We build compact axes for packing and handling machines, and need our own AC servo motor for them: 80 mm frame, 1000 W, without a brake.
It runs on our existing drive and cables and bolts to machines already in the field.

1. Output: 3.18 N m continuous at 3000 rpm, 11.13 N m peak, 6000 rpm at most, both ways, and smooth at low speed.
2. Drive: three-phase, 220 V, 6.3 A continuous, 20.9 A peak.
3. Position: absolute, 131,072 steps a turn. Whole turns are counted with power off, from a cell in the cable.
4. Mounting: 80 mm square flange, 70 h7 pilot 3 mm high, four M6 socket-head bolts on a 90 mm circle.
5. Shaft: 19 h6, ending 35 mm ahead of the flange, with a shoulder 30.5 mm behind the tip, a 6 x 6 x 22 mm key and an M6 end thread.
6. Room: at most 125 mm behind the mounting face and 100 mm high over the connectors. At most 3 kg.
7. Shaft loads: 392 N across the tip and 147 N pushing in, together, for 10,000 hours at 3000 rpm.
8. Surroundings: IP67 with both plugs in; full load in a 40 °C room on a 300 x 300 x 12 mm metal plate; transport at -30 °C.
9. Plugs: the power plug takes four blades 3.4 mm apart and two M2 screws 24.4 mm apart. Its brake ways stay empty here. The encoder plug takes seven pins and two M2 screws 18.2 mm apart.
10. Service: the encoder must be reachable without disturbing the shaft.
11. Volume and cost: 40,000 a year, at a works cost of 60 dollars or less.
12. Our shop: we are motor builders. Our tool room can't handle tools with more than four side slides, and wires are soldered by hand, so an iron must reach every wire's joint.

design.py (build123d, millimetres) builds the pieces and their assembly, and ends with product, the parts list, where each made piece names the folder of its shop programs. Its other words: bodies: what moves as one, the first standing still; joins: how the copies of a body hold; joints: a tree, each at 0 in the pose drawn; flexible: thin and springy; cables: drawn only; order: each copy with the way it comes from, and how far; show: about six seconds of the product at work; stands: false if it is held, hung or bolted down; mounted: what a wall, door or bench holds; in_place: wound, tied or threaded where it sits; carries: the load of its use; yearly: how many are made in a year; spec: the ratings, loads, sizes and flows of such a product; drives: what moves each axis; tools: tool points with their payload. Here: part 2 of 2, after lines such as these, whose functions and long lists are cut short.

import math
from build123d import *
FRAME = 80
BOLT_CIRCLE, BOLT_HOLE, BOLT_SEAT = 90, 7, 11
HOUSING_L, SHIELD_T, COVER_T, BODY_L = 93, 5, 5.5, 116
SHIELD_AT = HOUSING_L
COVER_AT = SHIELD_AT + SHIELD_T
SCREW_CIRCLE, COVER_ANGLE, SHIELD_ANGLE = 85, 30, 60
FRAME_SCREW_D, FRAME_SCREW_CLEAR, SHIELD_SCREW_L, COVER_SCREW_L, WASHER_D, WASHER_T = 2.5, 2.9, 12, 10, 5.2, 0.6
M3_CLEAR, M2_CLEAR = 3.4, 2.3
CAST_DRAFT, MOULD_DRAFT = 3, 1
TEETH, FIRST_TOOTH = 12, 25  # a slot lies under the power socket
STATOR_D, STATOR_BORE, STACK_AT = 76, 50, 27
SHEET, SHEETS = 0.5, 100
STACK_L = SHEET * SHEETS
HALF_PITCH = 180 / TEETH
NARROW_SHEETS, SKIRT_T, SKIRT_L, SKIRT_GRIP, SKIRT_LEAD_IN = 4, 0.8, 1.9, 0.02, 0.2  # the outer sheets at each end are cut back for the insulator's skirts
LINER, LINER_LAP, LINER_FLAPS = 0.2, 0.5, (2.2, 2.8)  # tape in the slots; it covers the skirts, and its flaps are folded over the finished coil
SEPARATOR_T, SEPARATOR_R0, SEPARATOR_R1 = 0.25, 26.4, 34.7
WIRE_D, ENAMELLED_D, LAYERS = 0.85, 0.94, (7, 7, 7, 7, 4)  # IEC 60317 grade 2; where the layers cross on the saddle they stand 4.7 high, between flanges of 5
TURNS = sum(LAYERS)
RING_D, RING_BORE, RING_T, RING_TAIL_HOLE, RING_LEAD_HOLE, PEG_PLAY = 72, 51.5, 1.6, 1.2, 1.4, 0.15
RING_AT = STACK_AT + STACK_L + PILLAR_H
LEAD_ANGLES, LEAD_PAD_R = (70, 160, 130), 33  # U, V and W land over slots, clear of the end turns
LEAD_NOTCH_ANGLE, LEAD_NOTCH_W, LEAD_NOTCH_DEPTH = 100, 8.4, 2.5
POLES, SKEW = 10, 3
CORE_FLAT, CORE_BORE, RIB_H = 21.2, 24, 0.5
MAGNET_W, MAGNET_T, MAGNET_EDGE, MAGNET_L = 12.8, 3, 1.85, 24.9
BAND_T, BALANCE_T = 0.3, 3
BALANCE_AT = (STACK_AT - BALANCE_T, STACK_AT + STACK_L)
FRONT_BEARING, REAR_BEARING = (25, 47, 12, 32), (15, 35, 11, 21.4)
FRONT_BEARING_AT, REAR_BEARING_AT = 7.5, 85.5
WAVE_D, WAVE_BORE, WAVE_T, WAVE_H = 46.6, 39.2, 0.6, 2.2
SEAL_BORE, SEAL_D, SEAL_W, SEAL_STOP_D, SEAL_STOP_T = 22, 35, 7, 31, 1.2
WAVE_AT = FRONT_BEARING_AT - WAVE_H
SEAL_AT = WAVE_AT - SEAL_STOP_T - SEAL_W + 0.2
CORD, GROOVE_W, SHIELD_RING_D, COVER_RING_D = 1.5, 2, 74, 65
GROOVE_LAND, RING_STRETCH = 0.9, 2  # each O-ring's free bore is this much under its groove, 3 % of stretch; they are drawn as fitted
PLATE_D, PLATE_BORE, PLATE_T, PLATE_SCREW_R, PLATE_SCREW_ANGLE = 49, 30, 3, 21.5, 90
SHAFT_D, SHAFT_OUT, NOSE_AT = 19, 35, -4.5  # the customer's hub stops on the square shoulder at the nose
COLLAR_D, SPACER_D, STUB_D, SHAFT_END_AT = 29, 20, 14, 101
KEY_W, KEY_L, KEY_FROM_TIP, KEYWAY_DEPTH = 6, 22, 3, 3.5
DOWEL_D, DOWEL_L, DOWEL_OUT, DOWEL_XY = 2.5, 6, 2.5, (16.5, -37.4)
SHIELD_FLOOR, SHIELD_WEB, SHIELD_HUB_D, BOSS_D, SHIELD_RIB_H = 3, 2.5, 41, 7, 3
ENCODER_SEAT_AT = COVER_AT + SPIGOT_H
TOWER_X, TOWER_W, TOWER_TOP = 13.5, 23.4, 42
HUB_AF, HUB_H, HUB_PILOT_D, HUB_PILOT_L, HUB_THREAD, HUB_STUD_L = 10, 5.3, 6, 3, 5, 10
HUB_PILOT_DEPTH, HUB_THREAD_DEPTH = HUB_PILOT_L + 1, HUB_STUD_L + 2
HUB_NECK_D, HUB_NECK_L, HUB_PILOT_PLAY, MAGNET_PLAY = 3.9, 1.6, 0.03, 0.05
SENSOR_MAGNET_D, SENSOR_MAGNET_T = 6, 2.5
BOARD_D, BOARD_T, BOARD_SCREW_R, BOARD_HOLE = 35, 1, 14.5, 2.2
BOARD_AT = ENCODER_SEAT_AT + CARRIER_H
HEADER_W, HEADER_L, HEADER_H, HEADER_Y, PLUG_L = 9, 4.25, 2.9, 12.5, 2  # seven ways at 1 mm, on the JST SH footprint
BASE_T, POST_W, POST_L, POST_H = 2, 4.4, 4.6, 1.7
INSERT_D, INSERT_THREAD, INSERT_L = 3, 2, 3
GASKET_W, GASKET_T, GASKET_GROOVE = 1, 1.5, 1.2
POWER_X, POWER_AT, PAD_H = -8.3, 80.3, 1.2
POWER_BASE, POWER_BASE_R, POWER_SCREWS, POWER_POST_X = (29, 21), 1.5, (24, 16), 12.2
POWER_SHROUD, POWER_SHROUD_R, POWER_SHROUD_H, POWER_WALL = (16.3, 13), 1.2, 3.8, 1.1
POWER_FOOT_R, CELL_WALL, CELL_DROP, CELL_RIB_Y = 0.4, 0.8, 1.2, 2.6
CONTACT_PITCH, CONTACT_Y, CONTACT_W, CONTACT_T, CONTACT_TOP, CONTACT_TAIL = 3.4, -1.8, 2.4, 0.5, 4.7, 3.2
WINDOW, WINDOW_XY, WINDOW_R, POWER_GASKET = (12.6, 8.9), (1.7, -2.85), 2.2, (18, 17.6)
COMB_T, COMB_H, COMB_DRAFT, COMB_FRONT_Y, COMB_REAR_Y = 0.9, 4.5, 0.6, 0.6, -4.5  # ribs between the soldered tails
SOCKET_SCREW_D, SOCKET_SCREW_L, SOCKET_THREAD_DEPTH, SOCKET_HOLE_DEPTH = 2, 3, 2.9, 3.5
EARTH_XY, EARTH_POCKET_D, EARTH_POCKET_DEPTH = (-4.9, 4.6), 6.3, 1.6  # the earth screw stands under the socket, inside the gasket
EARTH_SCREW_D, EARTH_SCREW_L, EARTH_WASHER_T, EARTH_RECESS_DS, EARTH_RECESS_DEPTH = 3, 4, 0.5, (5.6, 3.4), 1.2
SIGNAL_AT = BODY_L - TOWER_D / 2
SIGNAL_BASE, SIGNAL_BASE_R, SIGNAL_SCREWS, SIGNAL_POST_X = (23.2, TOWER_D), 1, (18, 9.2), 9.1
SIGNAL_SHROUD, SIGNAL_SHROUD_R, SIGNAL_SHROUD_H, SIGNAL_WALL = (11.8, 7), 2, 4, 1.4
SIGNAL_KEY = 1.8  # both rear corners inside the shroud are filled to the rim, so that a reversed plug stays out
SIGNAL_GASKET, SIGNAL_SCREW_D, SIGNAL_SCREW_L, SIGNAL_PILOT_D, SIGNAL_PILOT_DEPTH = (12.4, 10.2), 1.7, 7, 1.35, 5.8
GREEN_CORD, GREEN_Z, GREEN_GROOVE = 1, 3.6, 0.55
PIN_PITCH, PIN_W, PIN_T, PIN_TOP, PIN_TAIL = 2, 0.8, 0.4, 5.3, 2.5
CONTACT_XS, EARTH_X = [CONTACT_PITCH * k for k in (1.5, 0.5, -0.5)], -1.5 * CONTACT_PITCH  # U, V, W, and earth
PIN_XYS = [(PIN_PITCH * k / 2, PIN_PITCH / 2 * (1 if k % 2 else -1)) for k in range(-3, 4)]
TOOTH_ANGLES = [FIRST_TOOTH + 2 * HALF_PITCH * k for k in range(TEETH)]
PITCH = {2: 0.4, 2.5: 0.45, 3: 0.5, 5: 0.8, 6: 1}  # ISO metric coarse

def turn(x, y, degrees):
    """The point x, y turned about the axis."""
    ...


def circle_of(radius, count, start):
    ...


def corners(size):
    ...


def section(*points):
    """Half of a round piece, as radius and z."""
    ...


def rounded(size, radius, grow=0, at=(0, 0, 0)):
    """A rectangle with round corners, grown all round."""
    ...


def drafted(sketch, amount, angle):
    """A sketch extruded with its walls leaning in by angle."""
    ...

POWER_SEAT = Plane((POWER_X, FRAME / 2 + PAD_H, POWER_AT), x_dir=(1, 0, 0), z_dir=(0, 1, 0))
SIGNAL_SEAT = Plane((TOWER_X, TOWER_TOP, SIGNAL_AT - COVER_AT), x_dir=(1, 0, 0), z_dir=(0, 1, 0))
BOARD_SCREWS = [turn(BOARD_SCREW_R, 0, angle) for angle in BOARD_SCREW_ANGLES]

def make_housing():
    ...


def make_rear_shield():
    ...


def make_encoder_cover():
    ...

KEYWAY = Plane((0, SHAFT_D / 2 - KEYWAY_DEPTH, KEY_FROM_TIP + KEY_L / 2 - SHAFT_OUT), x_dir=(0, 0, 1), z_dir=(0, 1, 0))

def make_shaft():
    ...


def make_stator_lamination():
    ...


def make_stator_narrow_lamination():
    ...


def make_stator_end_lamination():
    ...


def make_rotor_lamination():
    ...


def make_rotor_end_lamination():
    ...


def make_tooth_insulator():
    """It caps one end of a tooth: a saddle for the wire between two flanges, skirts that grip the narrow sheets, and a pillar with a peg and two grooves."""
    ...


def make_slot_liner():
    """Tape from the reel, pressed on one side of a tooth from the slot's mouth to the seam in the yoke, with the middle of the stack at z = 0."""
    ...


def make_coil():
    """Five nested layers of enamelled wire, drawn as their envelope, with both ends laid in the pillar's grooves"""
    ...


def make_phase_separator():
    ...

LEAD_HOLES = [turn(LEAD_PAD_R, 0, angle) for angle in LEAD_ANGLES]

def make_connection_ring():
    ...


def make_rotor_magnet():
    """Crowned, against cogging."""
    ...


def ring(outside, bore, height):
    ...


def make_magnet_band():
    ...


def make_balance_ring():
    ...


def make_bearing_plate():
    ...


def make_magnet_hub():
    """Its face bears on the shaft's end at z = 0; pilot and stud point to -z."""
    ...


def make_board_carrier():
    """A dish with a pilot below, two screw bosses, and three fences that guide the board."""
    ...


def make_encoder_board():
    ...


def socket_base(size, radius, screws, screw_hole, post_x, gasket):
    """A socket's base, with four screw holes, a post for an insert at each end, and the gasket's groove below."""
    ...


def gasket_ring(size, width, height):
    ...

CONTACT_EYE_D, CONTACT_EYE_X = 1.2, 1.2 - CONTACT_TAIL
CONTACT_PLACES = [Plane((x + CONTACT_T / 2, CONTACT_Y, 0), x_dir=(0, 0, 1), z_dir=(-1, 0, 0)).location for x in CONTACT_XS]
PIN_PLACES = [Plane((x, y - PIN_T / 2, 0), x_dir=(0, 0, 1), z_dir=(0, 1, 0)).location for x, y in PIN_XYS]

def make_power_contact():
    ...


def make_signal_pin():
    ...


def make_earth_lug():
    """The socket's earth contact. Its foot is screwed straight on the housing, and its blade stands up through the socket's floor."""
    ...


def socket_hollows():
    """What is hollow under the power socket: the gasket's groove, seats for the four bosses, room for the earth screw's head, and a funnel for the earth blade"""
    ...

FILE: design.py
def make_power_socket():
    """Four cells for U, V, W and earth, and empty ones ahead of them that the braked motor uses."""
    inside = (POWER_SHROUD[0] - 2 * POWER_WALL, POWER_SHROUD[1] - 2 * POWER_WALL)
    top = BASE_T + POWER_SHROUD_H
    with BuildPart() as socket:
        add(socket_base(POWER_BASE, POWER_BASE_R, POWER_SCREWS, M2_CLEAR, POWER_POST_X, POWER_GASKET))
        add(drafted(rounded(POWER_SHROUD, POWER_SHROUD_R, at=(0, 0, BASE_T)), POWER_SHROUD_H, MOULD_DRAFT))
        chamfer(socket.edges().group_by(Axis.Z)[-1], 0.2)
        fillet(socket.faces().filter_by_position(Axis.Z, BASE_T - 0.01, BASE_T + 0.01).sort_by(SortBy.AREA)[-1].inner_wires().sort_by(SortBy.LENGTH)[-1].edges(), POWER_FOOT_R)
        extrude(rounded(inside, 0.4, at=(0, 0, top)), amount=-CELL_DROP, mode=Mode.SUBTRACT)
        cells = [(x, -inside[1] / 2, CELL_RIB_Y - CELL_WALL / 2, CONTACT_PITCH - CELL_WALL) for x in (*CONTACT_XS, EARTH_X)]
        ribs = [-(inside[0] + CELL_WALL) / 2, EARTH_X, CONTACT_XS[1], (inside[0] + CELL_WALL) / 2]
        cells += [((left + right) / 2, CELL_RIB_Y + CELL_WALL / 2, inside[1] / 2, right - left - CELL_WALL) for left, right in zip(ribs, ribs[1:])]
        for x, y0, y1, width in cells:
            add(drafted(rounded((width, y1 - y0), 0.4, at=(x, (y0 + y1) / 2, top - CELL_DROP)), CELL_DROP - POWER_SHROUD_H, MOULD_DRAFT), mode=Mode.SUBTRACT)
        # The comb gives over 3 of creepage between the soldered tails, and to the housing; the leads leave it to the rear
        with BuildSketch(mode=Mode.PRIVATE) as comb:
            with Locations((CONTACT_XS[1], COMB_REAR_Y)):
                Rectangle(3 * CONTACT_PITCH + COMB_T, COMB_FRONT_Y - COMB_REAR_Y, align=(Align.CENTER, Align.MIN))
            with Locations(*[(x, COMB_FRONT_Y - COMB_T) for x in CONTACT_XS]):
                Rectangle(CONTACT_PITCH - COMB_T, 2 * (COMB_FRONT_Y - COMB_REAR_Y), align=(Align.CENTER, Align.MAX), mode=Mode.SUBTRACT)
        add(drafted(comb.sketch, -COMB_H, COMB_DRAFT))
        add(socket_hollows(), mode=Mode.SUBTRACT)
        with Locations(*CONTACT_PLACES):
            add(make_power_contact(), mode=Mode.SUBTRACT)
    return socket.part


def green_groove():
    with BuildPart() as groove:
        start = (0, 0, GREEN_Z - 0.6 * GREEN_CORD)
        extrude(rounded(SIGNAL_SHROUD, SIGNAL_SHROUD_R, 0.2, at=start), amount=1.2 * GREEN_CORD)
        extrude(rounded(SIGNAL_SHROUD, SIGNAL_SHROUD_R, -GREEN_GROOVE, at=start), amount=1.2 * GREEN_CORD, mode=Mode.SUBTRACT)
    return groove.part


def make_encoder_socket():
    top = BASE_T + SIGNAL_SHROUD_H
    with BuildPart() as socket:
        add(socket_base(SIGNAL_BASE, SIGNAL_BASE_R, SIGNAL_SCREWS, SIGNAL_SCREW_D + 0.2, SIGNAL_POST_X, SIGNAL_GASKET))
        add(drafted(rounded(SIGNAL_SHROUD, SIGNAL_SHROUD_R, at=(0, 0, BASE_T)), SIGNAL_SHROUD_H, MOULD_DRAFT))
        chamfer(socket.edges().group_by(Axis.Z)[-1], 0.2)
        with BuildSketch(Plane.XY.offset(top), mode=Mode.PRIVATE) as mouth:
            Rectangle(SIGNAL_SHROUD[0] - 2 * SIGNAL_WALL, SIGNAL_SHROUD[1] - 2 * SIGNAL_WALL)
            chamfer(mouth.vertices().group_by(Axis.Y)[0], SIGNAL_KEY)
            fillet(mouth.vertices(), SIGNAL_SHROUD_R - SIGNAL_WALL)
        add(drafted(mouth.sketch, -SIGNAL_SHROUD_H, MOULD_DRAFT), mode=Mode.SUBTRACT)
        add(drafted(offset(mouth.sketch, 0.4, mode=Mode.PRIVATE), -1.2, 20), mode=Mode.SUBTRACT)  # lead-in for the plug
        add(green_groove(), mode=Mode.SUBTRACT)
        with Locations(*PIN_PLACES):
            add(make_signal_pin(), mode=Mode.SUBTRACT)
    return socket.part


def make_power_gasket():
    return gasket_ring(POWER_GASKET, GASKET_W, GASKET_T)


def make_encoder_gasket():
    return gasket_ring(SIGNAL_GASKET, GASKET_W, GASKET_T)


def make_plug_seal():
    """The green ring round the encoder shroud."""
    grow = GREEN_CORD / 2 - GREEN_GROOVE
    with BuildPart() as seal:
        extrude(rounded(SIGNAL_SHROUD, SIGNAL_SHROUD_R, grow + GREEN_CORD / 2), amount=GREEN_CORD / 2, both=True)
        extrude(rounded(SIGNAL_SHROUD, SIGNAL_SHROUD_R, grow - GREEN_CORD / 2), amount=GREEN_CORD / 2, both=True, mode=Mode.SUBTRACT)
        fillet(seal.edges().group_by(Axis.Z)[0] + seal.edges().group_by(Axis.Z)[-1], 0.4 * GREEN_CORD)
    return seal.part


# Bought parts


def cap_screw(length):
    """ISO 4762 M3"""
    with BuildPart() as screw:
        revolve(section((0, -length), (1.15, -length), (1.5, 0.36 - length), (1.5, 0), (2.75, 0), (2.75, 2.7), (2.5, 3), (0, 3)))
        with BuildSketch(Plane.XY.offset(3)):
            RegularPolygon(1.25, 6, major_radius=False)
        extrude(amount=-1.65, mode=Mode.SUBTRACT)
    return screw.part


def frame_screw(length):
    """ISO 4762 M2.5 with a captive spring washer, which is drawn flat and bears at z = 0."""
    r, tip, top = FRAME_SCREW_D / 2, WASHER_T - length, WASHER_T + FRAME_SCREW_D
    with BuildPart() as screw:
        revolve(section((0, tip), (r - 0.3, tip), (r, tip + 0.3), (r, 0), (WASHER_D / 2, 0), (WASHER_D / 2, WASHER_T), (2.25, WASHER_T), (2.25, top - 0.25), (2, top), (0, top)))
        with BuildSketch(Plane.XY.offset(top)):
            RegularPolygon(1, 6, major_radius=False)
        extrude(amount=-1.3, mode=Mode.SUBTRACT)
    return screw.part


def pan_screw(d, length, head_d, head_h, point=None):
    """Pan head with a cross recess; point: the length of a thread-forming tip."""
    tip = [(0.15, -length), (d / 2, point - length)] if point else [(0.38 * d, -length), (d / 2, 0.12 * d - length)]
    with BuildPart() as screw:
        with BuildSketch(Plane.XZ):
            with BuildLine():
                Polyline((0.3 * head_d, head_h), (0, head_h), (0, -length), *tip, (d / 2, 0), (head_d / 2, 0), (head_d / 2, 0.45 * head_h))
                ThreePointArc((head_d / 2, 0.45 * head_h), (0.43 * head_d, 0.8 * head_h), (0.3 * head_d, head_h))
            make_face()
        revolve()
        with BuildSketch(Plane.XY.offset(head_h)):
            Rectangle(0.55 * head_d, 0.14 * head_d)
            Rectangle(0.14 * head_d, 0.55 * head_d)
        extrude(amount=-0.6 * head_h, mode=Mode.SUBTRACT)
    return screw.part


def bearing_rings(bore, outside, width, shoulder):
    """A sealed deep-groove ball bearing: the inner ring with its raceway, and the outer ring with the seals and the row of balls."""
    r, ball, pitch = outside / 2, 0.15 * (outside - bore), (outside + bore) / 4
    with BuildPart() as inner:
        add(ring(shoulder, bore, width))
        with Locations((0, 0, width / 2)):
            Torus(pitch, ball + 0.02, mode=Mode.SUBTRACT)
    with BuildPart() as outer:
        revolve(section((shoulder / 2 + 0.3, 0), (r - 0.3, 0), (r, 0.3), (r, width - 0.3), (r - 0.3, width), (shoulder / 2 + 0.3, width)))
        with Locations((0, 0, width / 2)):
            Torus(pitch, ball)
    return inner.part, outer.part


def make_wave_washer():
    """Three waves, at the working height; 3.94 high when free."""
    wave = (WAVE_H - WAVE_T) / 2
    rim = lambda r: Edge.make_spline([(*turn(r, 0, a), wave + wave * math.cos(math.radians(3 * a))) for a in range(0, 360, 10)], periodic=True)
    with BuildPart() as washer:
        extrude(Face.make_surface_from_curves(rim(WAVE_BORE / 2), rim(WAVE_D / 2)), amount=WAVE_T, dir=(0, 0, 1))
    return washer.part


def make_shaft_seal():
    """DIN 3760 type AS: the dust lip faces z = 0, the sprung lip the bearing."""
    r, h, w = SEAL_BORE / 2, (SEAL_D - SEAL_BORE) / 2, SEAL_W
    case = [(0.93, 0), (1, 0.1), (1, 0.9), (0.93, 1), (0.76, 1), (0.72, 0.95), (0.72, 0.28)]
    lip = [(0.3, 0.28), (0.25, 0.42), (0.3, 0.56), (0.3, 0.76), (0.36, 0.8), (0.36, 0.88), (0.3, 0.95), (0.23, 0.95), (0, 0.72), (0.205, 0.28), (0.21, 0.18), (0, 0.1), (0, 0.04), (0.22, 0)]
    with BuildPart() as seal:
        revolve(section(*[(r + a * h, b * w) for a, b in case], *[(r + a * w, b * w) for a, b in lip]))
        with Locations((0, 0, 0.66 * w)):
            Torus(r + 0.34 * w, 0.07 * w)  # garter spring
    return seal.part


def o_ring(bore):
    with BuildPart() as seal:
        Torus((bore + CORD) / 2, CORD / 2)
    return seal.part


def make_key():
    with BuildPart() as key:
        with BuildSketch():
            SlotOverall(KEY_L, KEY_W)
        extrude(amount=KEY_W)
        chamfer(key.edges().group_by(Axis.Z)[0] + key.edges().group_by(Axis.Z)[-1], 0.3)
    return key.part


def chamfered_rod(d, length):
    with BuildPart() as rod:
        Cylinder(d / 2, length, align=(Align.CENTER, Align.CENTER, Align.MIN))
        chamfer(rod.edges().filter_by(GeomType.CIRCLE), 0.2)
    return rod.part


def make_insert():
    with BuildPart() as insert:
        revolve(section((INSERT_THREAD / 2, 0), (INSERT_D / 2, 0), (INSERT_D / 2, -INSERT_L), (INSERT_THREAD / 2, -INSERT_L)))
    return insert.part


def make_earth_screw():
    """ISO 7380 M3 with a captive toothed lock washer, which is drawn as pressed and bears at z = 0."""
    r, tip, top = EARTH_SCREW_D / 2, EARTH_WASHER_T - EARTH_SCREW_L, EARTH_WASHER_T + 1.65
    with BuildPart() as screw:
        with BuildSketch(Plane.XZ):
            with BuildLine():
                Polyline((1.2, top), (0, top), (0, tip), (r - 0.35, tip), (r, tip + 0.35), (r, 0), (2.3, 0), (2.3, EARTH_WASHER_T), (2.85, EARTH_WASHER_T), (2.85, EARTH_WASHER_T + 0.25))
                RadiusArc((2.85, EARTH_WASHER_T + 0.25), (1.2, top), -3.9)
            make_face()
        revolve()
        with BuildSketch():
            with PolarLocations(2.5, 8):
                Rectangle(0.9, 0.9)
        extrude(amount=EARTH_WASHER_T)
        with BuildSketch(Plane.XY.offset(top)):
            RegularPolygon(1, 6, major_radius=False)
        extrude(amount=-1.1, mode=Mode.SUBTRACT)
    return screw.part


def plug_nose(grip=0):
    """The part of the harness plug that enters the header, with a key on top; the mouth is at y = 0."""
    with BuildSketch(Plane.XZ) as nose:
        with Locations((0, HEADER_H / 2 - 0.1)):
            Rectangle(HEADER_W - 1.4 + grip, HEADER_H - 1.2)
        with Locations((2, HEADER_H - 0.7)):
            Rectangle(1, 0.6)
    return nose.sketch


def make_harness_header():
    with BuildPart() as header:
        Box(HEADER_W, HEADER_L, HEADER_H, align=(Align.CENTER, Align.MAX, Align.MIN))
        extrude(plug_nose(), amount=HEADER_L - 1, dir=(0, -1, 0), mode=Mode.SUBTRACT)
    return header.part


def make_harness_plug():
    with BuildPart() as plug:
        with Locations((0, 0, 0.2)):
            Box(HEADER_W - 0.6, PLUG_L, HEADER_H - 0.3, align=(Align.CENTER, Align.MIN, Align.MIN))
        extrude(plug_nose(grip=0.04), amount=HEADER_L - 1, dir=(0, -1, 0))
    return plug.part


# Places: the motor lies on a flat, with its rear toward -y
MOTOR = Location((0, 0, FRAME / 2), (90, 0, 0))
FLIP = Rot(180, 0, 0)


def at(depth, x=0, y=0, angle=0):
    return MOTOR * Pos(x, y, depth) * Rot(0, 0, angle)


POWER = MOTOR * POWER_SEAT.location
SIGNAL = at(COVER_AT) * SIGNAL_SEAT.location
HEADER = at(BOARD_AT + BOARD_T, 0, HEADER_Y)
TOOTH_PLACES = [at(STACK_AT + STACK_L / 2, angle=angle) for angle in TOOTH_ANGLES]
FULL_SHEETS = range(NARROW_SHEETS, SHEETS - NARROW_SHEETS)
ROW_SHEETS = SHEETS // 2
ROW_PLACES = [at(STACK_AT + row * STACK_L / 2, angle=row * SKEW) for row in (0, 1)]

if __name__ == "__main__":
    stator_sheet, stator_narrow, stator_end = make_stator_lamination(), make_stator_narrow_lamination(), make_stator_end_lamination()
    insulator, liner, coil, separator = make_tooth_insulator(), make_slot_liner(), make_coil(), make_phase_separator()
    rotor_sheet, rotor_end, magnet, balance_ring = make_rotor_lamination(), make_rotor_end_lamination(), make_rotor_magnet(), make_balance_ring()
    (front_inner, front_outer), (rear_inner, rear_outer) = bearing_rings(*FRONT_BEARING), bearing_rings(*REAR_BEARING)
    contact, pin, insert = make_power_contact(), make_signal_pin(), make_insert()
    shield_screw, cover_screw, plate_screw = frame_screw(SHIELD_SCREW_L), frame_screw(COVER_SCREW_L), cap_screw(16)
    power_screw, signal_screw, board_screw = pan_screw(SOCKET_SCREW_D, SOCKET_SCREW_L, 3.5, 1.3), pan_screw(SIGNAL_SCREW_D, SIGNAL_SCREW_L, 3.2, 1.4, point=1.36), pan_screw(2, 12, 4, 1.6)
    assembly = Compound(children=[
        at(0) * make_housing(),  # Housing-1
        at(SHIELD_AT) * make_rear_shield(),  # Rear shield-1
        at(COVER_AT) * make_encoder_cover(),  # Encoder cover-1
        at(0) * make_shaft(),  # Shaft-1
        MOTOR * KEYWAY.location * make_key(),  # Key-1
        *[at(STACK_AT + SHEET * i, angle=angle) * stator_sheet for angle in TOOTH_ANGLES for i in FULL_SHEETS],  # Stator lamination
        *[at(STACK_AT + SHEET * i, angle=angle) * stator_narrow for angle in TOOTH_ANGLES for i in range(SHEETS - 1) if i not in FULL_SHEETS],  # Stator narrow lamination
        *[at(STACK_AT + STACK_L - SHEET, angle=angle) * stator_end for angle in TOOTH_ANGLES],  # Stator end lamination
        *[place * side * Pos(0, 0, STACK_L / 2) * insulator for place in TOOTH_PLACES for side in (Pos(), FLIP)],  # Tooth insulator
        *[place * side * liner for place in TOOTH_PLACES for side in (Pos(), FLIP)],  # Slot liner
        *[place * coil for place in TOOTH_PLACES],  # Coil
        *[place * Rot(0, 0, HALF_PITCH) * Location(((SEPARATOR_R0 + SEPARATOR_R1) / 2, SEPARATOR_T / 2, 0), (90, 0, 0)) * separator for place in TOOTH_PLACES],  # Phase separator
        at(RING_AT) * make_connection_ring(),  # Connection ring-1
        *[row * Pos(0, 0, SHEET * i) * rotor_sheet for row in ROW_PLACES for i in range(ROW_SHEETS - 1)],  # Rotor lamination
        *[row * Pos(0, 0, STACK_L / 2 - SHEET) * rotor_end for row in ROW_PLACES],  # Rotor end lamination
        *[row * Rot(0, 0, 360 * k / POLES) * Pos(CORE_FLAT, 0, n * (STACK_L / 2 - MAGNET_L)) * magnet for n, row in enumerate(ROW_PLACES) for k in range(POLES)],  # Rotor magnet
        *[at(depth) * balance_ring for depth in BALANCE_AT],  # Balance ring
        at(STACK_AT - BALANCE_T / 2) * make_magnet_band(),  # Magnet band-1
        at(FRONT_BEARING_AT) * front_inner,  # Front bearing inner-1
        at(FRONT_BEARING_AT) * front_outer,  # Front bearing outer-1
        at(REAR_BEARING_AT) * rear_inner,  # Rear bearing inner-1
        at(REAR_BEARING_AT) * rear_outer,  # Rear bearing outer-1
        at(WAVE_AT) * make_wave_washer(),  # Wave washer-1
        at(SEAL_AT) * make_shaft_seal(),  # Shaft seal-1
        at(REAR_BEARING_AT - PLATE_T) * make_bearing_plate(),  # Bearing plate-1
        *[at(SHIELD_AT + SHIELD_FLOOR + SHIELD_WEB, x, y) * plate_screw for x, y in circle_of(PLATE_SCREW_R, 3, PLATE_SCREW_ANGLE)],  # Plate screw
        at(SHIELD_AT - GROOVE_LAND - GROOVE_W / 2) * o_ring(SHIELD_RING_D),  # Shield O-ring-1
        at(COVER_AT + GROOVE_LAND + GROOVE_W / 2) * o_ring(COVER_RING_D),  # Cover O-ring-1
        at(SHIELD_AT + DOWEL_OUT - DOWEL_L, *DOWEL_XY) * chamfered_rod(DOWEL_D, DOWEL_L),  # Dowel-1
        *[at(COVER_AT, x, y) * shield_screw for x, y in circle_of(SCREW_CIRCLE / 2, 4, SHIELD_ANGLE)],  # Shield screw
        *[at(COVER_AT + COVER_T, x, y) * cover_screw for x, y in circle_of(SCREW_CIRCLE / 2, 4, COVER_ANGLE)],  # Cover screw
        POWER * make_earth_lug(),  # Earth lug-1
        POWER * Pos(*EARTH_XY, CONTACT_T - EARTH_POCKET_DEPTH) * make_earth_screw(),  # Earth screw-1
        at(SHAFT_END_AT) * make_magnet_hub(),  # Magnet hub-1
        at(SHAFT_END_AT + HUB_H - SENSOR_MAGNET_T) * chamfered_rod(SENSOR_MAGNET_D, SENSOR_MAGNET_T),  # Encoder magnet-1
        at(ENCODER_SEAT_AT) * make_board_carrier(),  # Board carrier-1
        at(BOARD_AT) * make_encoder_board(),  # Encoder board-1
        *[at(BOARD_AT + BOARD_T, x, y) * board_screw for x, y in BOARD_SCREWS],  # Board screw
        HEADER * make_harness_header(),  # Harness header-1
        HEADER * make_harness_plug(),  # Harness plug-1
        POWER * make_power_socket(),  # Power socket-1
        *[POWER * place * contact for place in CONTACT_PLACES],  # Power contact
        POWER * Pos(0, 0, (GASKET_GROOVE - GASKET_T) / 2) * make_power_gasket(),  # Power gasket-1
        *[POWER * Pos(x, y, BASE_T) * power_screw for x, y in corners(POWER_SCREWS)],  # Power socket screw
        SIGNAL * make_encoder_socket(),  # Encoder socket-1
        *[SIGNAL * place * pin for place in PIN_PLACES],  # Signal pin
        SIGNAL * Pos(0, 0, (GASKET_GROOVE - GASKET_T) / 2) * make_encoder_gasket(),  # Encoder gasket-1
        SIGNAL * Pos(0, 0, GREEN_Z) * make_plug_seal(),  # Plug seal-1
        *[SIGNAL * Pos(x, y, BASE_T) * signal_screw for x, y in corners(SIGNAL_SCREWS)],  # Encoder socket screw
        *[seat * Pos(side * x, 0, BASE_T + POST_H) * insert for seat, x in ((POWER, POWER_POST_X), (SIGNAL, SIGNAL_POST_X)) for side in (-1, 1)],  # Threaded insert
    ])


BACK, FRONT, UP = [0, -1, 0], [0, 1, 0], [0, 0, 1]


def names(piece, count, first=1):
    return [f"{piece}-{first + k}" for k in range(count)]


def point(x, y, depth):
    return [x, -depth, FRAME / 2 + y]


def way(x, y, depth):
    return [x, -depth, y]


def put(copies, source=None, travel=None):
    copies = [copies] if isinstance(copies, str) else copies
    return {"put": copies, "from": source, "travel": travel} if source else {"put": copies}


def made(folder, material, finish):
    return {"folder": folder, "material": material, "finish": finish}


def thread(male, d, length):
    return [{"male": male, "d": d, "pitch": PITCH[d], "from": [0, 0, 0], "to": [0, 0, -length]}]


def stator_stack(k):
    """The sheets of segment k, from the front."""
    narrow = names("Stator narrow lamination", 2 * NARROW_SHEETS - 1, k * (2 * NARROW_SHEETS - 1) + 1)
    return [*narrow[:NARROW_SHEETS], *names("Stator lamination", len(FULL_SHEETS), k * len(FULL_SHEETS) + 1), *narrow[NARROW_SHEETS:], f"Stator end lamination-{k + 1}"]


STATOR_STACKS = [stator_stack(k) for k in range(TEETH)]
ROTOR_STACKS = [[*names("Rotor lamination", ROW_SHEETS - 1, k * (ROW_SHEETS - 1) + 1), f"Rotor end lamination-{k + 1}"] for k in (0, 1)]
ROTOR_SHEETS = ROTOR_STACKS[0] + ROTOR_STACKS[1]
MAGNETS = names("Rotor magnet", 2 * POLES)
MIDDLE = SHEETS // 2


def across_seam(k):
    """Square to the seam between segment k and the one before it."""
    return way(*turn(0, 1, FIRST_TOOTH + (2 * k - 1) * HALF_PITCH), 0)


def segment_steps(k):
    """Stack a tooth, cap its ends, line its sides, wind it, and stick the separator on the liner's flaps."""
    across = turn(0, 1, TOOTH_ANGLES[k])
    return [put(STATOR_STACKS[k][0]), *[put(sheet, BACK, 2) for sheet in STATOR_STACKS[k][1:]],
            put(f"Tooth insulator-{2 * k + 1}", BACK, 5), put(f"Tooth insulator-{2 * k + 2}", FRONT, 5),
            *[put(f"Slot liner-{2 * k + n}", way(side * across[0], side * across[1], 0), 15) for n, side in ((1, 1), (2, -1))],
            {"put": [f"Coil-{k + 1}"], "in_place": "wound"}, put(f"Phase separator-{k + 1}", across_seam(k + 1), 10)]


def lead(k, finish, arch, sense):
    """A 0.75 mm2 lead from the eye of power contact k, through the ring's notch and over an arch (radius, angle) behind the ring into its hole."""
    angle = LEAD_NOTCH_ANGLE + LEAD_FAN * (k - 1)
    route = [((POWER_X + CONTACT_XS[k], FRAME / 2 + PAD_H + CONTACT_EYE_X, POWER_AT - CONTACT_Y), (0, -0.6, 0.8)),
             ((*turn(LEAD_PASS_R, 0, angle), LEAD_PASS_AT), (*turn(-0.65, 0.2 * sense, angle), 0.7)), round_axis(*arch, LEAD_ARCH_AT, sense),
             ((*LEAD_HOLES[k], RING_AT + RING_T), (*turn(0, 0.3 * sense, LEAD_ANGLES[k]), -1))]
    return {"d": 1.6, "finish": finish, "through": [["stator", point(*p), way(*d)] for p, d in route]}


def round_axis(radius, angle, depth, sense):
    """A point of a wire that runs round the axis; sense 1 is anticlockwise."""
    return (*turn(radius, 0, angle), depth), (*turn(0, sense, angle), 0)


def service_loop(angle, depth, sense, start, end):
    """A hairpin from one radius to another: the slack that lets the cover be lifted off."""
    bend = (*turn((start + end) / 2, sense * abs(start - end) / 2, angle), depth), (*turn(math.copysign(1, end - start), 0, angle), 0)
    return round_axis(start, angle, depth, sense), bend, round_axis(end, angle, depth, -sense)


def signal_wire(k, colour):
    """From the plug, gathered into a flat bundle for its loop, and up the duct to pin k."""
    x, y = PIN_XYS[k]
    level = SIGNAL_AT + 1 - 0.7 * x
    route = [((x, HEADER_Y + PLUG_L, BOARD_AT + BOARD_T + HEADER_H / 2), (0, 1, 0)), round_axis(HARNESS_LOOP[0], 110, level, 1), *service_loop(140, level, 1, *HARNESS_LOOP), round_axis(HARNESS_LOOP[1] - 1, 88, level, -1),
             ((TOWER_X + x, TOWER_TOP - 5, SIGNAL_AT - y), (0, 1, 0)), ((TOWER_X + x, TOWER_TOP - PIN_TAIL, SIGNAL_AT - y), (0, 1, 0))]
    return {"d": 0.6, "finish": f"{colour} plastic", "through": [["stator", point(*p), way(*d)] for p, d in route]}


LEAD_FAN, LEAD_PASS_R, LEAD_PASS_AT, LEAD_ARCH_AT = 4, 34.7, 87.4, 91.5
HARNESS_LOOP = (23, 30.5)  # radii
WIRE_COLOURS = ["grey", "blue", "purple", "orange", "brown", "black", "red"]  # screen, data +, data -, cell -, cell +, 0 V, 5 V
PAINT, BLACK = "#2f3b4a paint", "#17181c plastic"

product = {
    "name": "AC servo motor, 80 mm frame, 1000 W",
    "yearly": 40000,
    "pieces": {
        "Housing": made("housing", "aluminium A380", PAINT),
        "Rear shield": made("rear_shield", "aluminium A380", PAINT),
        "Encoder cover": made("encoder_cover", "PBT-GF30 V0", "#2f3b4a plastic"),
        "Shaft": {**made("shaft", "steel C45", "bright steel"), "threads": [{"male": False, "d": HUB_THREAD, "pitch": PITCH[HUB_THREAD], "from": [0, 0, SHAFT_END_AT - HUB_PILOT_DEPTH], "to": [0, 0, SHAFT_END_AT - HUB_THREAD_DEPTH]}]},
        "Stator lamination": made("stator_lamination", "electrical steel M400-50A", "steel"),
        "Stator narrow lamination": made("stator_narrow_lamination", "electrical steel M400-50A", "steel"),
        "Stator end lamination": made("stator_end_lamination", "electrical steel M400-50A", "steel"),
        "Tooth insulator": made("tooth_insulator", "PPS-GF40", "#d9cfb4 plastic"),
        "Phase separator": made("phase_separator", "PET", "white plastic"),  # aramid-faced class F film
        "Connection ring": made("connection_ring", "FR4", "green"),
        "Rotor lamination": made("rotor_lamination", "electrical steel M400-50A", "steel"),
        "Rotor end lamination": made("rotor_end_lamination", "electrical steel M400-50A", "steel"),
        "Balance ring": made("balance_ring", "brass C260", "brass"),
        "Bearing plate": made("bearing_plate", "steel DC01", "zinc steel"),
        "Magnet hub": {**made("magnet_hub", "brass C360", "brass"), "threads": [{"male": True, "d": HUB_THREAD, "pitch": PITCH[HUB_THREAD], "from": [0, 0, -HUB_PILOT_L - HUB_NECK_L], "to": [0, 0, -HUB_STUD_L]}]},
        "Board carrier": made("board_carrier", "PBT-GF30 V0", BLACK),
        "Encoder board": made("encoder_board", "FR4", "green"),
        "Power socket": made("power_socket", "PBT-GF30 V0", BLACK),
        "Power contact": made("power_contact", "phosphor bronze", "silver"),
        "Earth lug": made("earth_lug", "brass C260", "tin"),
        "Power gasket": made("power_gasket", "silicone", "black rubber"),
        "Encoder socket": made("encoder_socket", "PBT-GF30 V0", BLACK),
        "Signal pin": made("signal_pin", "phosphor bronze", "gold"),
        "Encoder gasket": made("encoder_gasket", "silicone", "black rubber"),
        "Plug seal": made("plug_seal", "silicone", "#3fbf7f rubber"),
        "Coil": {"bought": f"enamelled copper wire {WIRE_D}, grade 2, class F, 4.17 m for {TURNS} turns", "material": "copper", "finish": "copper", "grams": 21.2},
        "Slot liner": {"bought": f"self-adhesive aramid insulating tape, class F, {LINER} x {STACK_L + 2 * LINER_LAP:.0f}", "material": "aramid paper", "finish": "#efe6c8 plastic", "grams": 0.2},
        "Rotor magnet": {"bought": f"neodymium segment magnet N42SH {MAGNET_L} x {MAGNET_W} x {MAGNET_T}, edges {MAGNET_EDGE}", "material": "neodymium", "finish": "nickel", "grams": 6.2},
        "Magnet band": {"bought": "glass-fibre banding tape with epoxy, 0.3 thick", "material": "glass fibre", "finish": "#c9b46a plastic", "grams": 4.4},
        # Both bearings are motor grade: clearance C3, non-contact seals on both sides, seals and polyurea grease for 150 C
        "Front bearing inner": {"bought": "BEARING 6005"},
        "Front bearing outer": {"bought": "BEARING 6005"},
        "Rear bearing inner": {"bought": "BEARING 6202"},
        "Rear bearing outer": {"bought": "BEARING 6202"},
        "Wave washer": {"bought": "wave spring washer for bearing 6005, 46.6 x 39.2 x 0.6, 90 N", "material": "spring steel", "finish": "bright steel", "grams": 2.3, "flexible": True},
        "Shaft seal": {"bought": f"rotary shaft seal {SEAL_BORE} x {SEAL_D} x {SEAL_W}, type AS, fkm", "material": "rubber FKM", "finish": "black rubber", "grams": 10},
        "Shield O-ring": {"bought": f"ORING {SHIELD_RING_D - RING_STRETCH}x{CORD}", "material": "rubber FKM"},
        "Cover O-ring": {"bought": f"ORING {COVER_RING_D - RING_STRETCH}x{CORD}", "material": "rubber FKM"},
        "Key": {"bought": "parallel key DIN6885 A 6 x 6 x 22, steel C45", "material": "steel C45", "finish": "bright steel", "grams": 5.8},
        "Dowel": {"bought": f"ISO2338 {DOWEL_D}x{DOWEL_L}"},
        **{name: {"bought": f"hex socket cap screw M{FRAME_SCREW_D}x{length} with captive spring washer", "material": "steel", "finish": "blackened steel", "grams": 0.7,
                  "threads": thread(True, FRAME_SCREW_D, length - WASHER_T)} for name, length in (("Shield screw", SHIELD_SCREW_L), ("Cover screw", COVER_SCREW_L))},
        "Plate screw": {"bought": "ISO4762 M3x16", "finish": "blackened steel"},
        "Earth screw": {"bought": f"hex socket button head screw M{EARTH_SCREW_D}x{EARTH_SCREW_L} with captive toothed lock washer", "material": "steel", "finish": "zinc steel", "grams": 0.5,
                        "threads": thread(True, EARTH_SCREW_D, EARTH_SCREW_L - EARTH_WASHER_T)},
        "Board screw": {"bought": "ISO7045 M2x12", "finish": "stainless steel"},
        "Power socket screw": {"bought": f"precision pan head screw JCIS 10-70 M{SOCKET_SCREW_D}x{SOCKET_SCREW_L}, with locking patch", "material": "steel", "finish": "blackened steel", "grams": 0.2, "threads": thread(True, SOCKET_SCREW_D, SOCKET_SCREW_L)},
        "Encoder socket screw": {"bought": f"TAPPING {SIGNAL_SCREW_D}x{SIGNAL_SCREW_L}", "finish": "blackened steel"},
        "Threaded insert": {"bought": f"INSERT M{INSERT_THREAD}x{INSERT_L}"},
        "Encoder magnet": {"bought": f"MAGNET {SENSOR_MAGNET_D}x{SENSOR_MAGNET_T}"},  # N35SH (150 C), magnetised across its diameter
        "Harness header": {"bought": "board connector, side entry, 7 ways at 1 mm, 50 V 1 A, 125 C", "material": "PA9T", "finish": "white plastic", "grams": 0.15},
        "Harness plug": {"bought": "keyed crimp plug, 7 ways at 1 mm, 50 V 1 A, 125 C", "material": "PA9T", "finish": "white plastic", "grams": 0.1},
    },

    "joints": [{"name": "shaft", "type": "hinge", "on": "stator", "moves": "rotor", "at": point(0, 0, 0), "axis": FRONT}],
    # 12 teeth, 10 poles, 4 x 32 turns a phase in star: 37.8 V per 1000 rpm between lines, 0.63 N m/A cold and 0.58 hot, 0.51 ohm a phase; direct drive, 3000 rpm rated and 6000 at most
    "drives": [{"joint": "shaft", "by": ["Coil-1", "Rotor magnet-1"], "rated": 3.18, "peak": 11.13, "speed": 36000, "brake": False}],
    "tools": [{"on": "Shaft-1", "at": point(0, 0, -SHAFT_OUT), "payload_kg": 40}],  # 392 N across the shaft's tip
    "stands": False,
    "mounted": ["Housing-1"],
    "carries": [{"on": ["Shaft-1"], "newtons": 392}],
    "spec": {"grams": 2800, "size": [FRAME, BODY_L + SHAFT_OUT, 88], "volts": 220, "watts": 1000, "ip": 67, "mates": [["Housing-1", f"PCD {BOLT_CIRCLE}"]],
             "loads": [{"on": "Shaft-1", "newtons": 392, "way": [0, 0, -1], "at": point(0, 0, -SHAFT_OUT)}, {"on": "Shaft-1", "newtons": 147, "way": BACK, "at": point(0, 0, -SHAFT_OUT)},
                       {"joint": "shaft", "newton_metres": 11.13}]},
    "show": [{"move": {"shaft": 90}, "seconds": 0.8}, {"move": {"shaft": -90}, "seconds": 1}, {"move": {"shaft": 1080}, "seconds": 3, "steady": True}, {"move": {"shaft": 0}, "seconds": 1.5}],
    # Motor rail: 3 x 220 V from the separate drive, 6.3 A rated and 20.9 A peak; power socket U, V, W > three 0.75 mm2 FEP leads > connection ring > twelve coils in star.
    # The leads come soldered to the socket. They are soldered to the ring and fixed with silicone through the open rear, and stay 3 outside the rotor's way in.
    # Earth: the socket's fourth contact is the earth lug itself, screwed on a milled, unpainted seat of the housing under a toothed washer; it has no wire, and stays when socket or rotor come off.
    # Encoder rail: 5 V, 0.1 A from the drive, and 3.6 V from the cell in the cable; encoder socket > seven FEP wires (5 V, 0 V, data +, data -, cell +, cell -, screen) > plug > encoder board.
    # The encoder runs at up to 110 C, so its parts are rated for 125 C; it reports its own temperature and the cell's voltage to the drive.
    # There is no brake, fan, fuse or stop button: the drive limits the current and trips on overload, and the machine's stop opens a contactor ahead of it.
    "cables": [
        lead(0, "red plastic", (31, 84), -1), lead(1, "white plastic", (28.5, 114), 1), lead(2, "black plastic", (31, 117), 1),
        *[signal_wire(k, colour) for k, colour in enumerate(WIRE_COLOURS)],
    ],
    "bodies": {"stator": ["Housing-1"],
               "rotor": ["Shaft-1", "Key-1", "Magnet band-1", "Front bearing inner-1", "Rear bearing inner-1", "Magnet hub-1", "Encoder magnet-1", *names("Balance ring", 2), *MAGNETS, *ROTOR_SHEETS]},
    # The screws inside have locking compound, but for the earth screw, whose thread stays bare.
    # The plate screws take 0.4 N m, which clamps the rear bearing with 2 kN.
    "joins": [
        ["Front bearing inner-1", "Shaft-1", "press"], ["Rear bearing inner-1", "Shaft-1", "press"], ["Key-1", "Shaft-1", "press"],
        ["Shaft seal-1", "Housing-1", "press"], ["Dowel-1", "Housing-1", "press"], ["Encoder magnet-1", "Magnet hub-1", "glue"],
        ["Magnet hub-1", "Shaft-1", "glue"],  # locking compound on thread and pilot, as the shaft turns both ways
        ["Harness header-1", "Encoder board-1", "solder"], ["Harness plug-1", "Harness header-1", "press"],
        *[["Power socket-1", part, "overmould"] for part in names("Power contact", len(CONTACT_XS)) + names("Threaded insert", 2)],
        *[["Encoder socket-1", part, "overmould"] for part in names("Signal pin", len(PIN_XYS)) + names("Threaded insert", 2, 3)],
        *[[part, "Shaft-1", "press"] for part in names("Balance ring", 2) + ROTOR_SHEETS],
        *[[magnet, f"Balance ring-{k // POLES + 1}", "glue"] for k, magnet in enumerate(MAGNETS)],  # each is bonded to the ring at its end, and to all the sheets under it
        *[["Magnet band-1", ring_, "glue"] for ring_ in names("Balance ring", 2)],  # its resin bonds it to the magnets too
        # The hot housing is shrunk on the whole welded ring: its thin corners bear 125 MPa at -40 C, and retaining compound carries the torque when the grip is lost to heat
        *[[stack[MIDDLE], "Housing-1", "glue"] for stack in STATOR_STACKS],
        *[[stack[MIDDLE], STATOR_STACKS[k - 1][MIDDLE], "weld"] for k, stack in enumerate(STATOR_STACKS)],  # a laser seam runs the stack's whole length, on its outside
        *[[f"Tooth insulator-{2 * k + n}", stack[end], "press"] for k, stack in enumerate(STATOR_STACKS) for n, end in ((1, -1), (2, 0))],
        *[[f"Phase separator-{k + 1}", f"Slot liner-{2 * k + 1}", "glue"] for k in range(TEETH)],
        # The impregnating resin bonds the coils to insulators and liners, and the connection ring to the pillars
        *[[f"{piece}-{2 * k + n}", f"Coil-{k + 1}", "glue"] for piece in ("Tooth insulator", "Slot liner") for k in range(TEETH) for n in (1, 2)],
        *[["Connection ring-1", f"Tooth insulator-{2 * k + 1}", "glue"] for k in range(TEETH)],
        *[[coil, "Connection ring-1", "solder"] for coil in names("Coil", TEETH)],
        *[[a, b, "crimp"] for stack in STATOR_STACKS + ROTOR_STACKS for a, b in zip(stack, stack[1:])],  # the die presses each sheet's pegs into the next
    ],
    # The sockets are moulded round their contacts and inserts, and rubber rings are stretched on
    "order": [
        *[{"group": f"segment {k + 1}", "steps": segment_steps(k)} for k in range(TEETH)],
        *[{"group": f"half ring {n + 1}", "steps": [put(f"@segment {first + 1}"), *[put(f"@segment {k + 1}", across_seam(k), 25) for k in range(first + 1, first + TEETH // 2)]]}
          for n, first in enumerate((0, TEETH // 2))],
        {"group": "wound stator", "steps": [put("@half ring 1"), put("@half ring 2", across_seam(TEETH // 2), 25), put("Connection ring-1", BACK, 10)]},
        *[{"group": f"core {k + 1}", "steps": [put(stack[0]), *[put(sheet, BACK, 2) for sheet in stack[1:]]]} for k, stack in enumerate(ROTOR_STACKS)],
        {"group": "rear end", "steps": [put("Rear shield-1"), put(["Rear bearing inner-1", "Rear bearing outer-1"], FRONT, 15), put("Bearing plate-1", FRONT, 10), put(names("Plate screw", 3), BACK, 22),
                                        put("Shield O-ring-1", FRONT, 12), put("Cover O-ring-1", BACK, 8)]},
        {"group": "rotor set", "steps": [put("Shaft-1"), put("Balance ring-1", BACK, 80), put("@core 1", BACK, 77), put("@core 2", BACK, 52),
                                         *[put(magnet, way(*turn(1, 0, 360 * k / POLES + k // POLES * SKEW), 0), 8) for k, magnet in enumerate(MAGNETS)],
                                         put("Balance ring-2", BACK, 27), {"put": ["Magnet band-1"], "in_place": "wound"},
                                         put(["Front bearing inner-1", "Front bearing outer-1"], FRONT, 60), put("@rear end", BACK, 22)]},
        {"group": "power outlet", "steps": [put(names("Power contact", len(CONTACT_XS)) + names("Threaded insert", 2)), put("Power socket-1", UP, 12), put("Power gasket-1", [0, 0, -1], 6)]},
        {"group": "encoder outlet", "steps": [put(names("Signal pin", len(PIN_XYS)) + names("Threaded insert", 2, 3)), put("Encoder socket-1", UP, 12), put("Encoder gasket-1", [0, 0, -1], 6), put("Plug seal-1", UP, 5)]},
        {"group": "cover set", "steps": [put("Encoder cover-1"), put("@encoder outlet", UP, 8), put(names("Encoder socket screw", 4), UP, 12)]},
        {"group": "encoder", "steps": [put("Encoder board-1"), put("Harness header-1", BACK, 5)]},
        put("Housing-1"), put("@wound stator", BACK, 80),  # the gripper clocks it by the notches in its yoke, with the ring's wide notch under the window
        put("Earth lug-1", UP, 10), put("Earth screw-1", UP, 12), put("@power outlet", UP, 14), put(names("Power socket screw", 4), UP, 12),
        # The rotor goes in between two centres, in line with the housing's pilot, so that its magnets can't draw it onto the teeth
        put("Dowel-1", BACK, 8), put("Wave washer-1", BACK, 95), put("@rotor set", BACK, 135), put(names("Shield screw", 4), BACK, 18),
        put("Magnet hub-1", BACK, 14), put("Encoder magnet-1", BACK, 6), put("Board carrier-1", BACK, 10), put("@encoder", BACK, 8), put(names("Board screw", 2), BACK, 18),
        {"put": ["Harness plug-1"], "path": [[0, 0, 4], [0, -8, 0]]}, put("@cover set", BACK, 20), put(names("Cover screw", 4), BACK, 25),
        put("Shaft seal-1", FRONT, 42), put("Key-1", UP, 8),
    ],
}
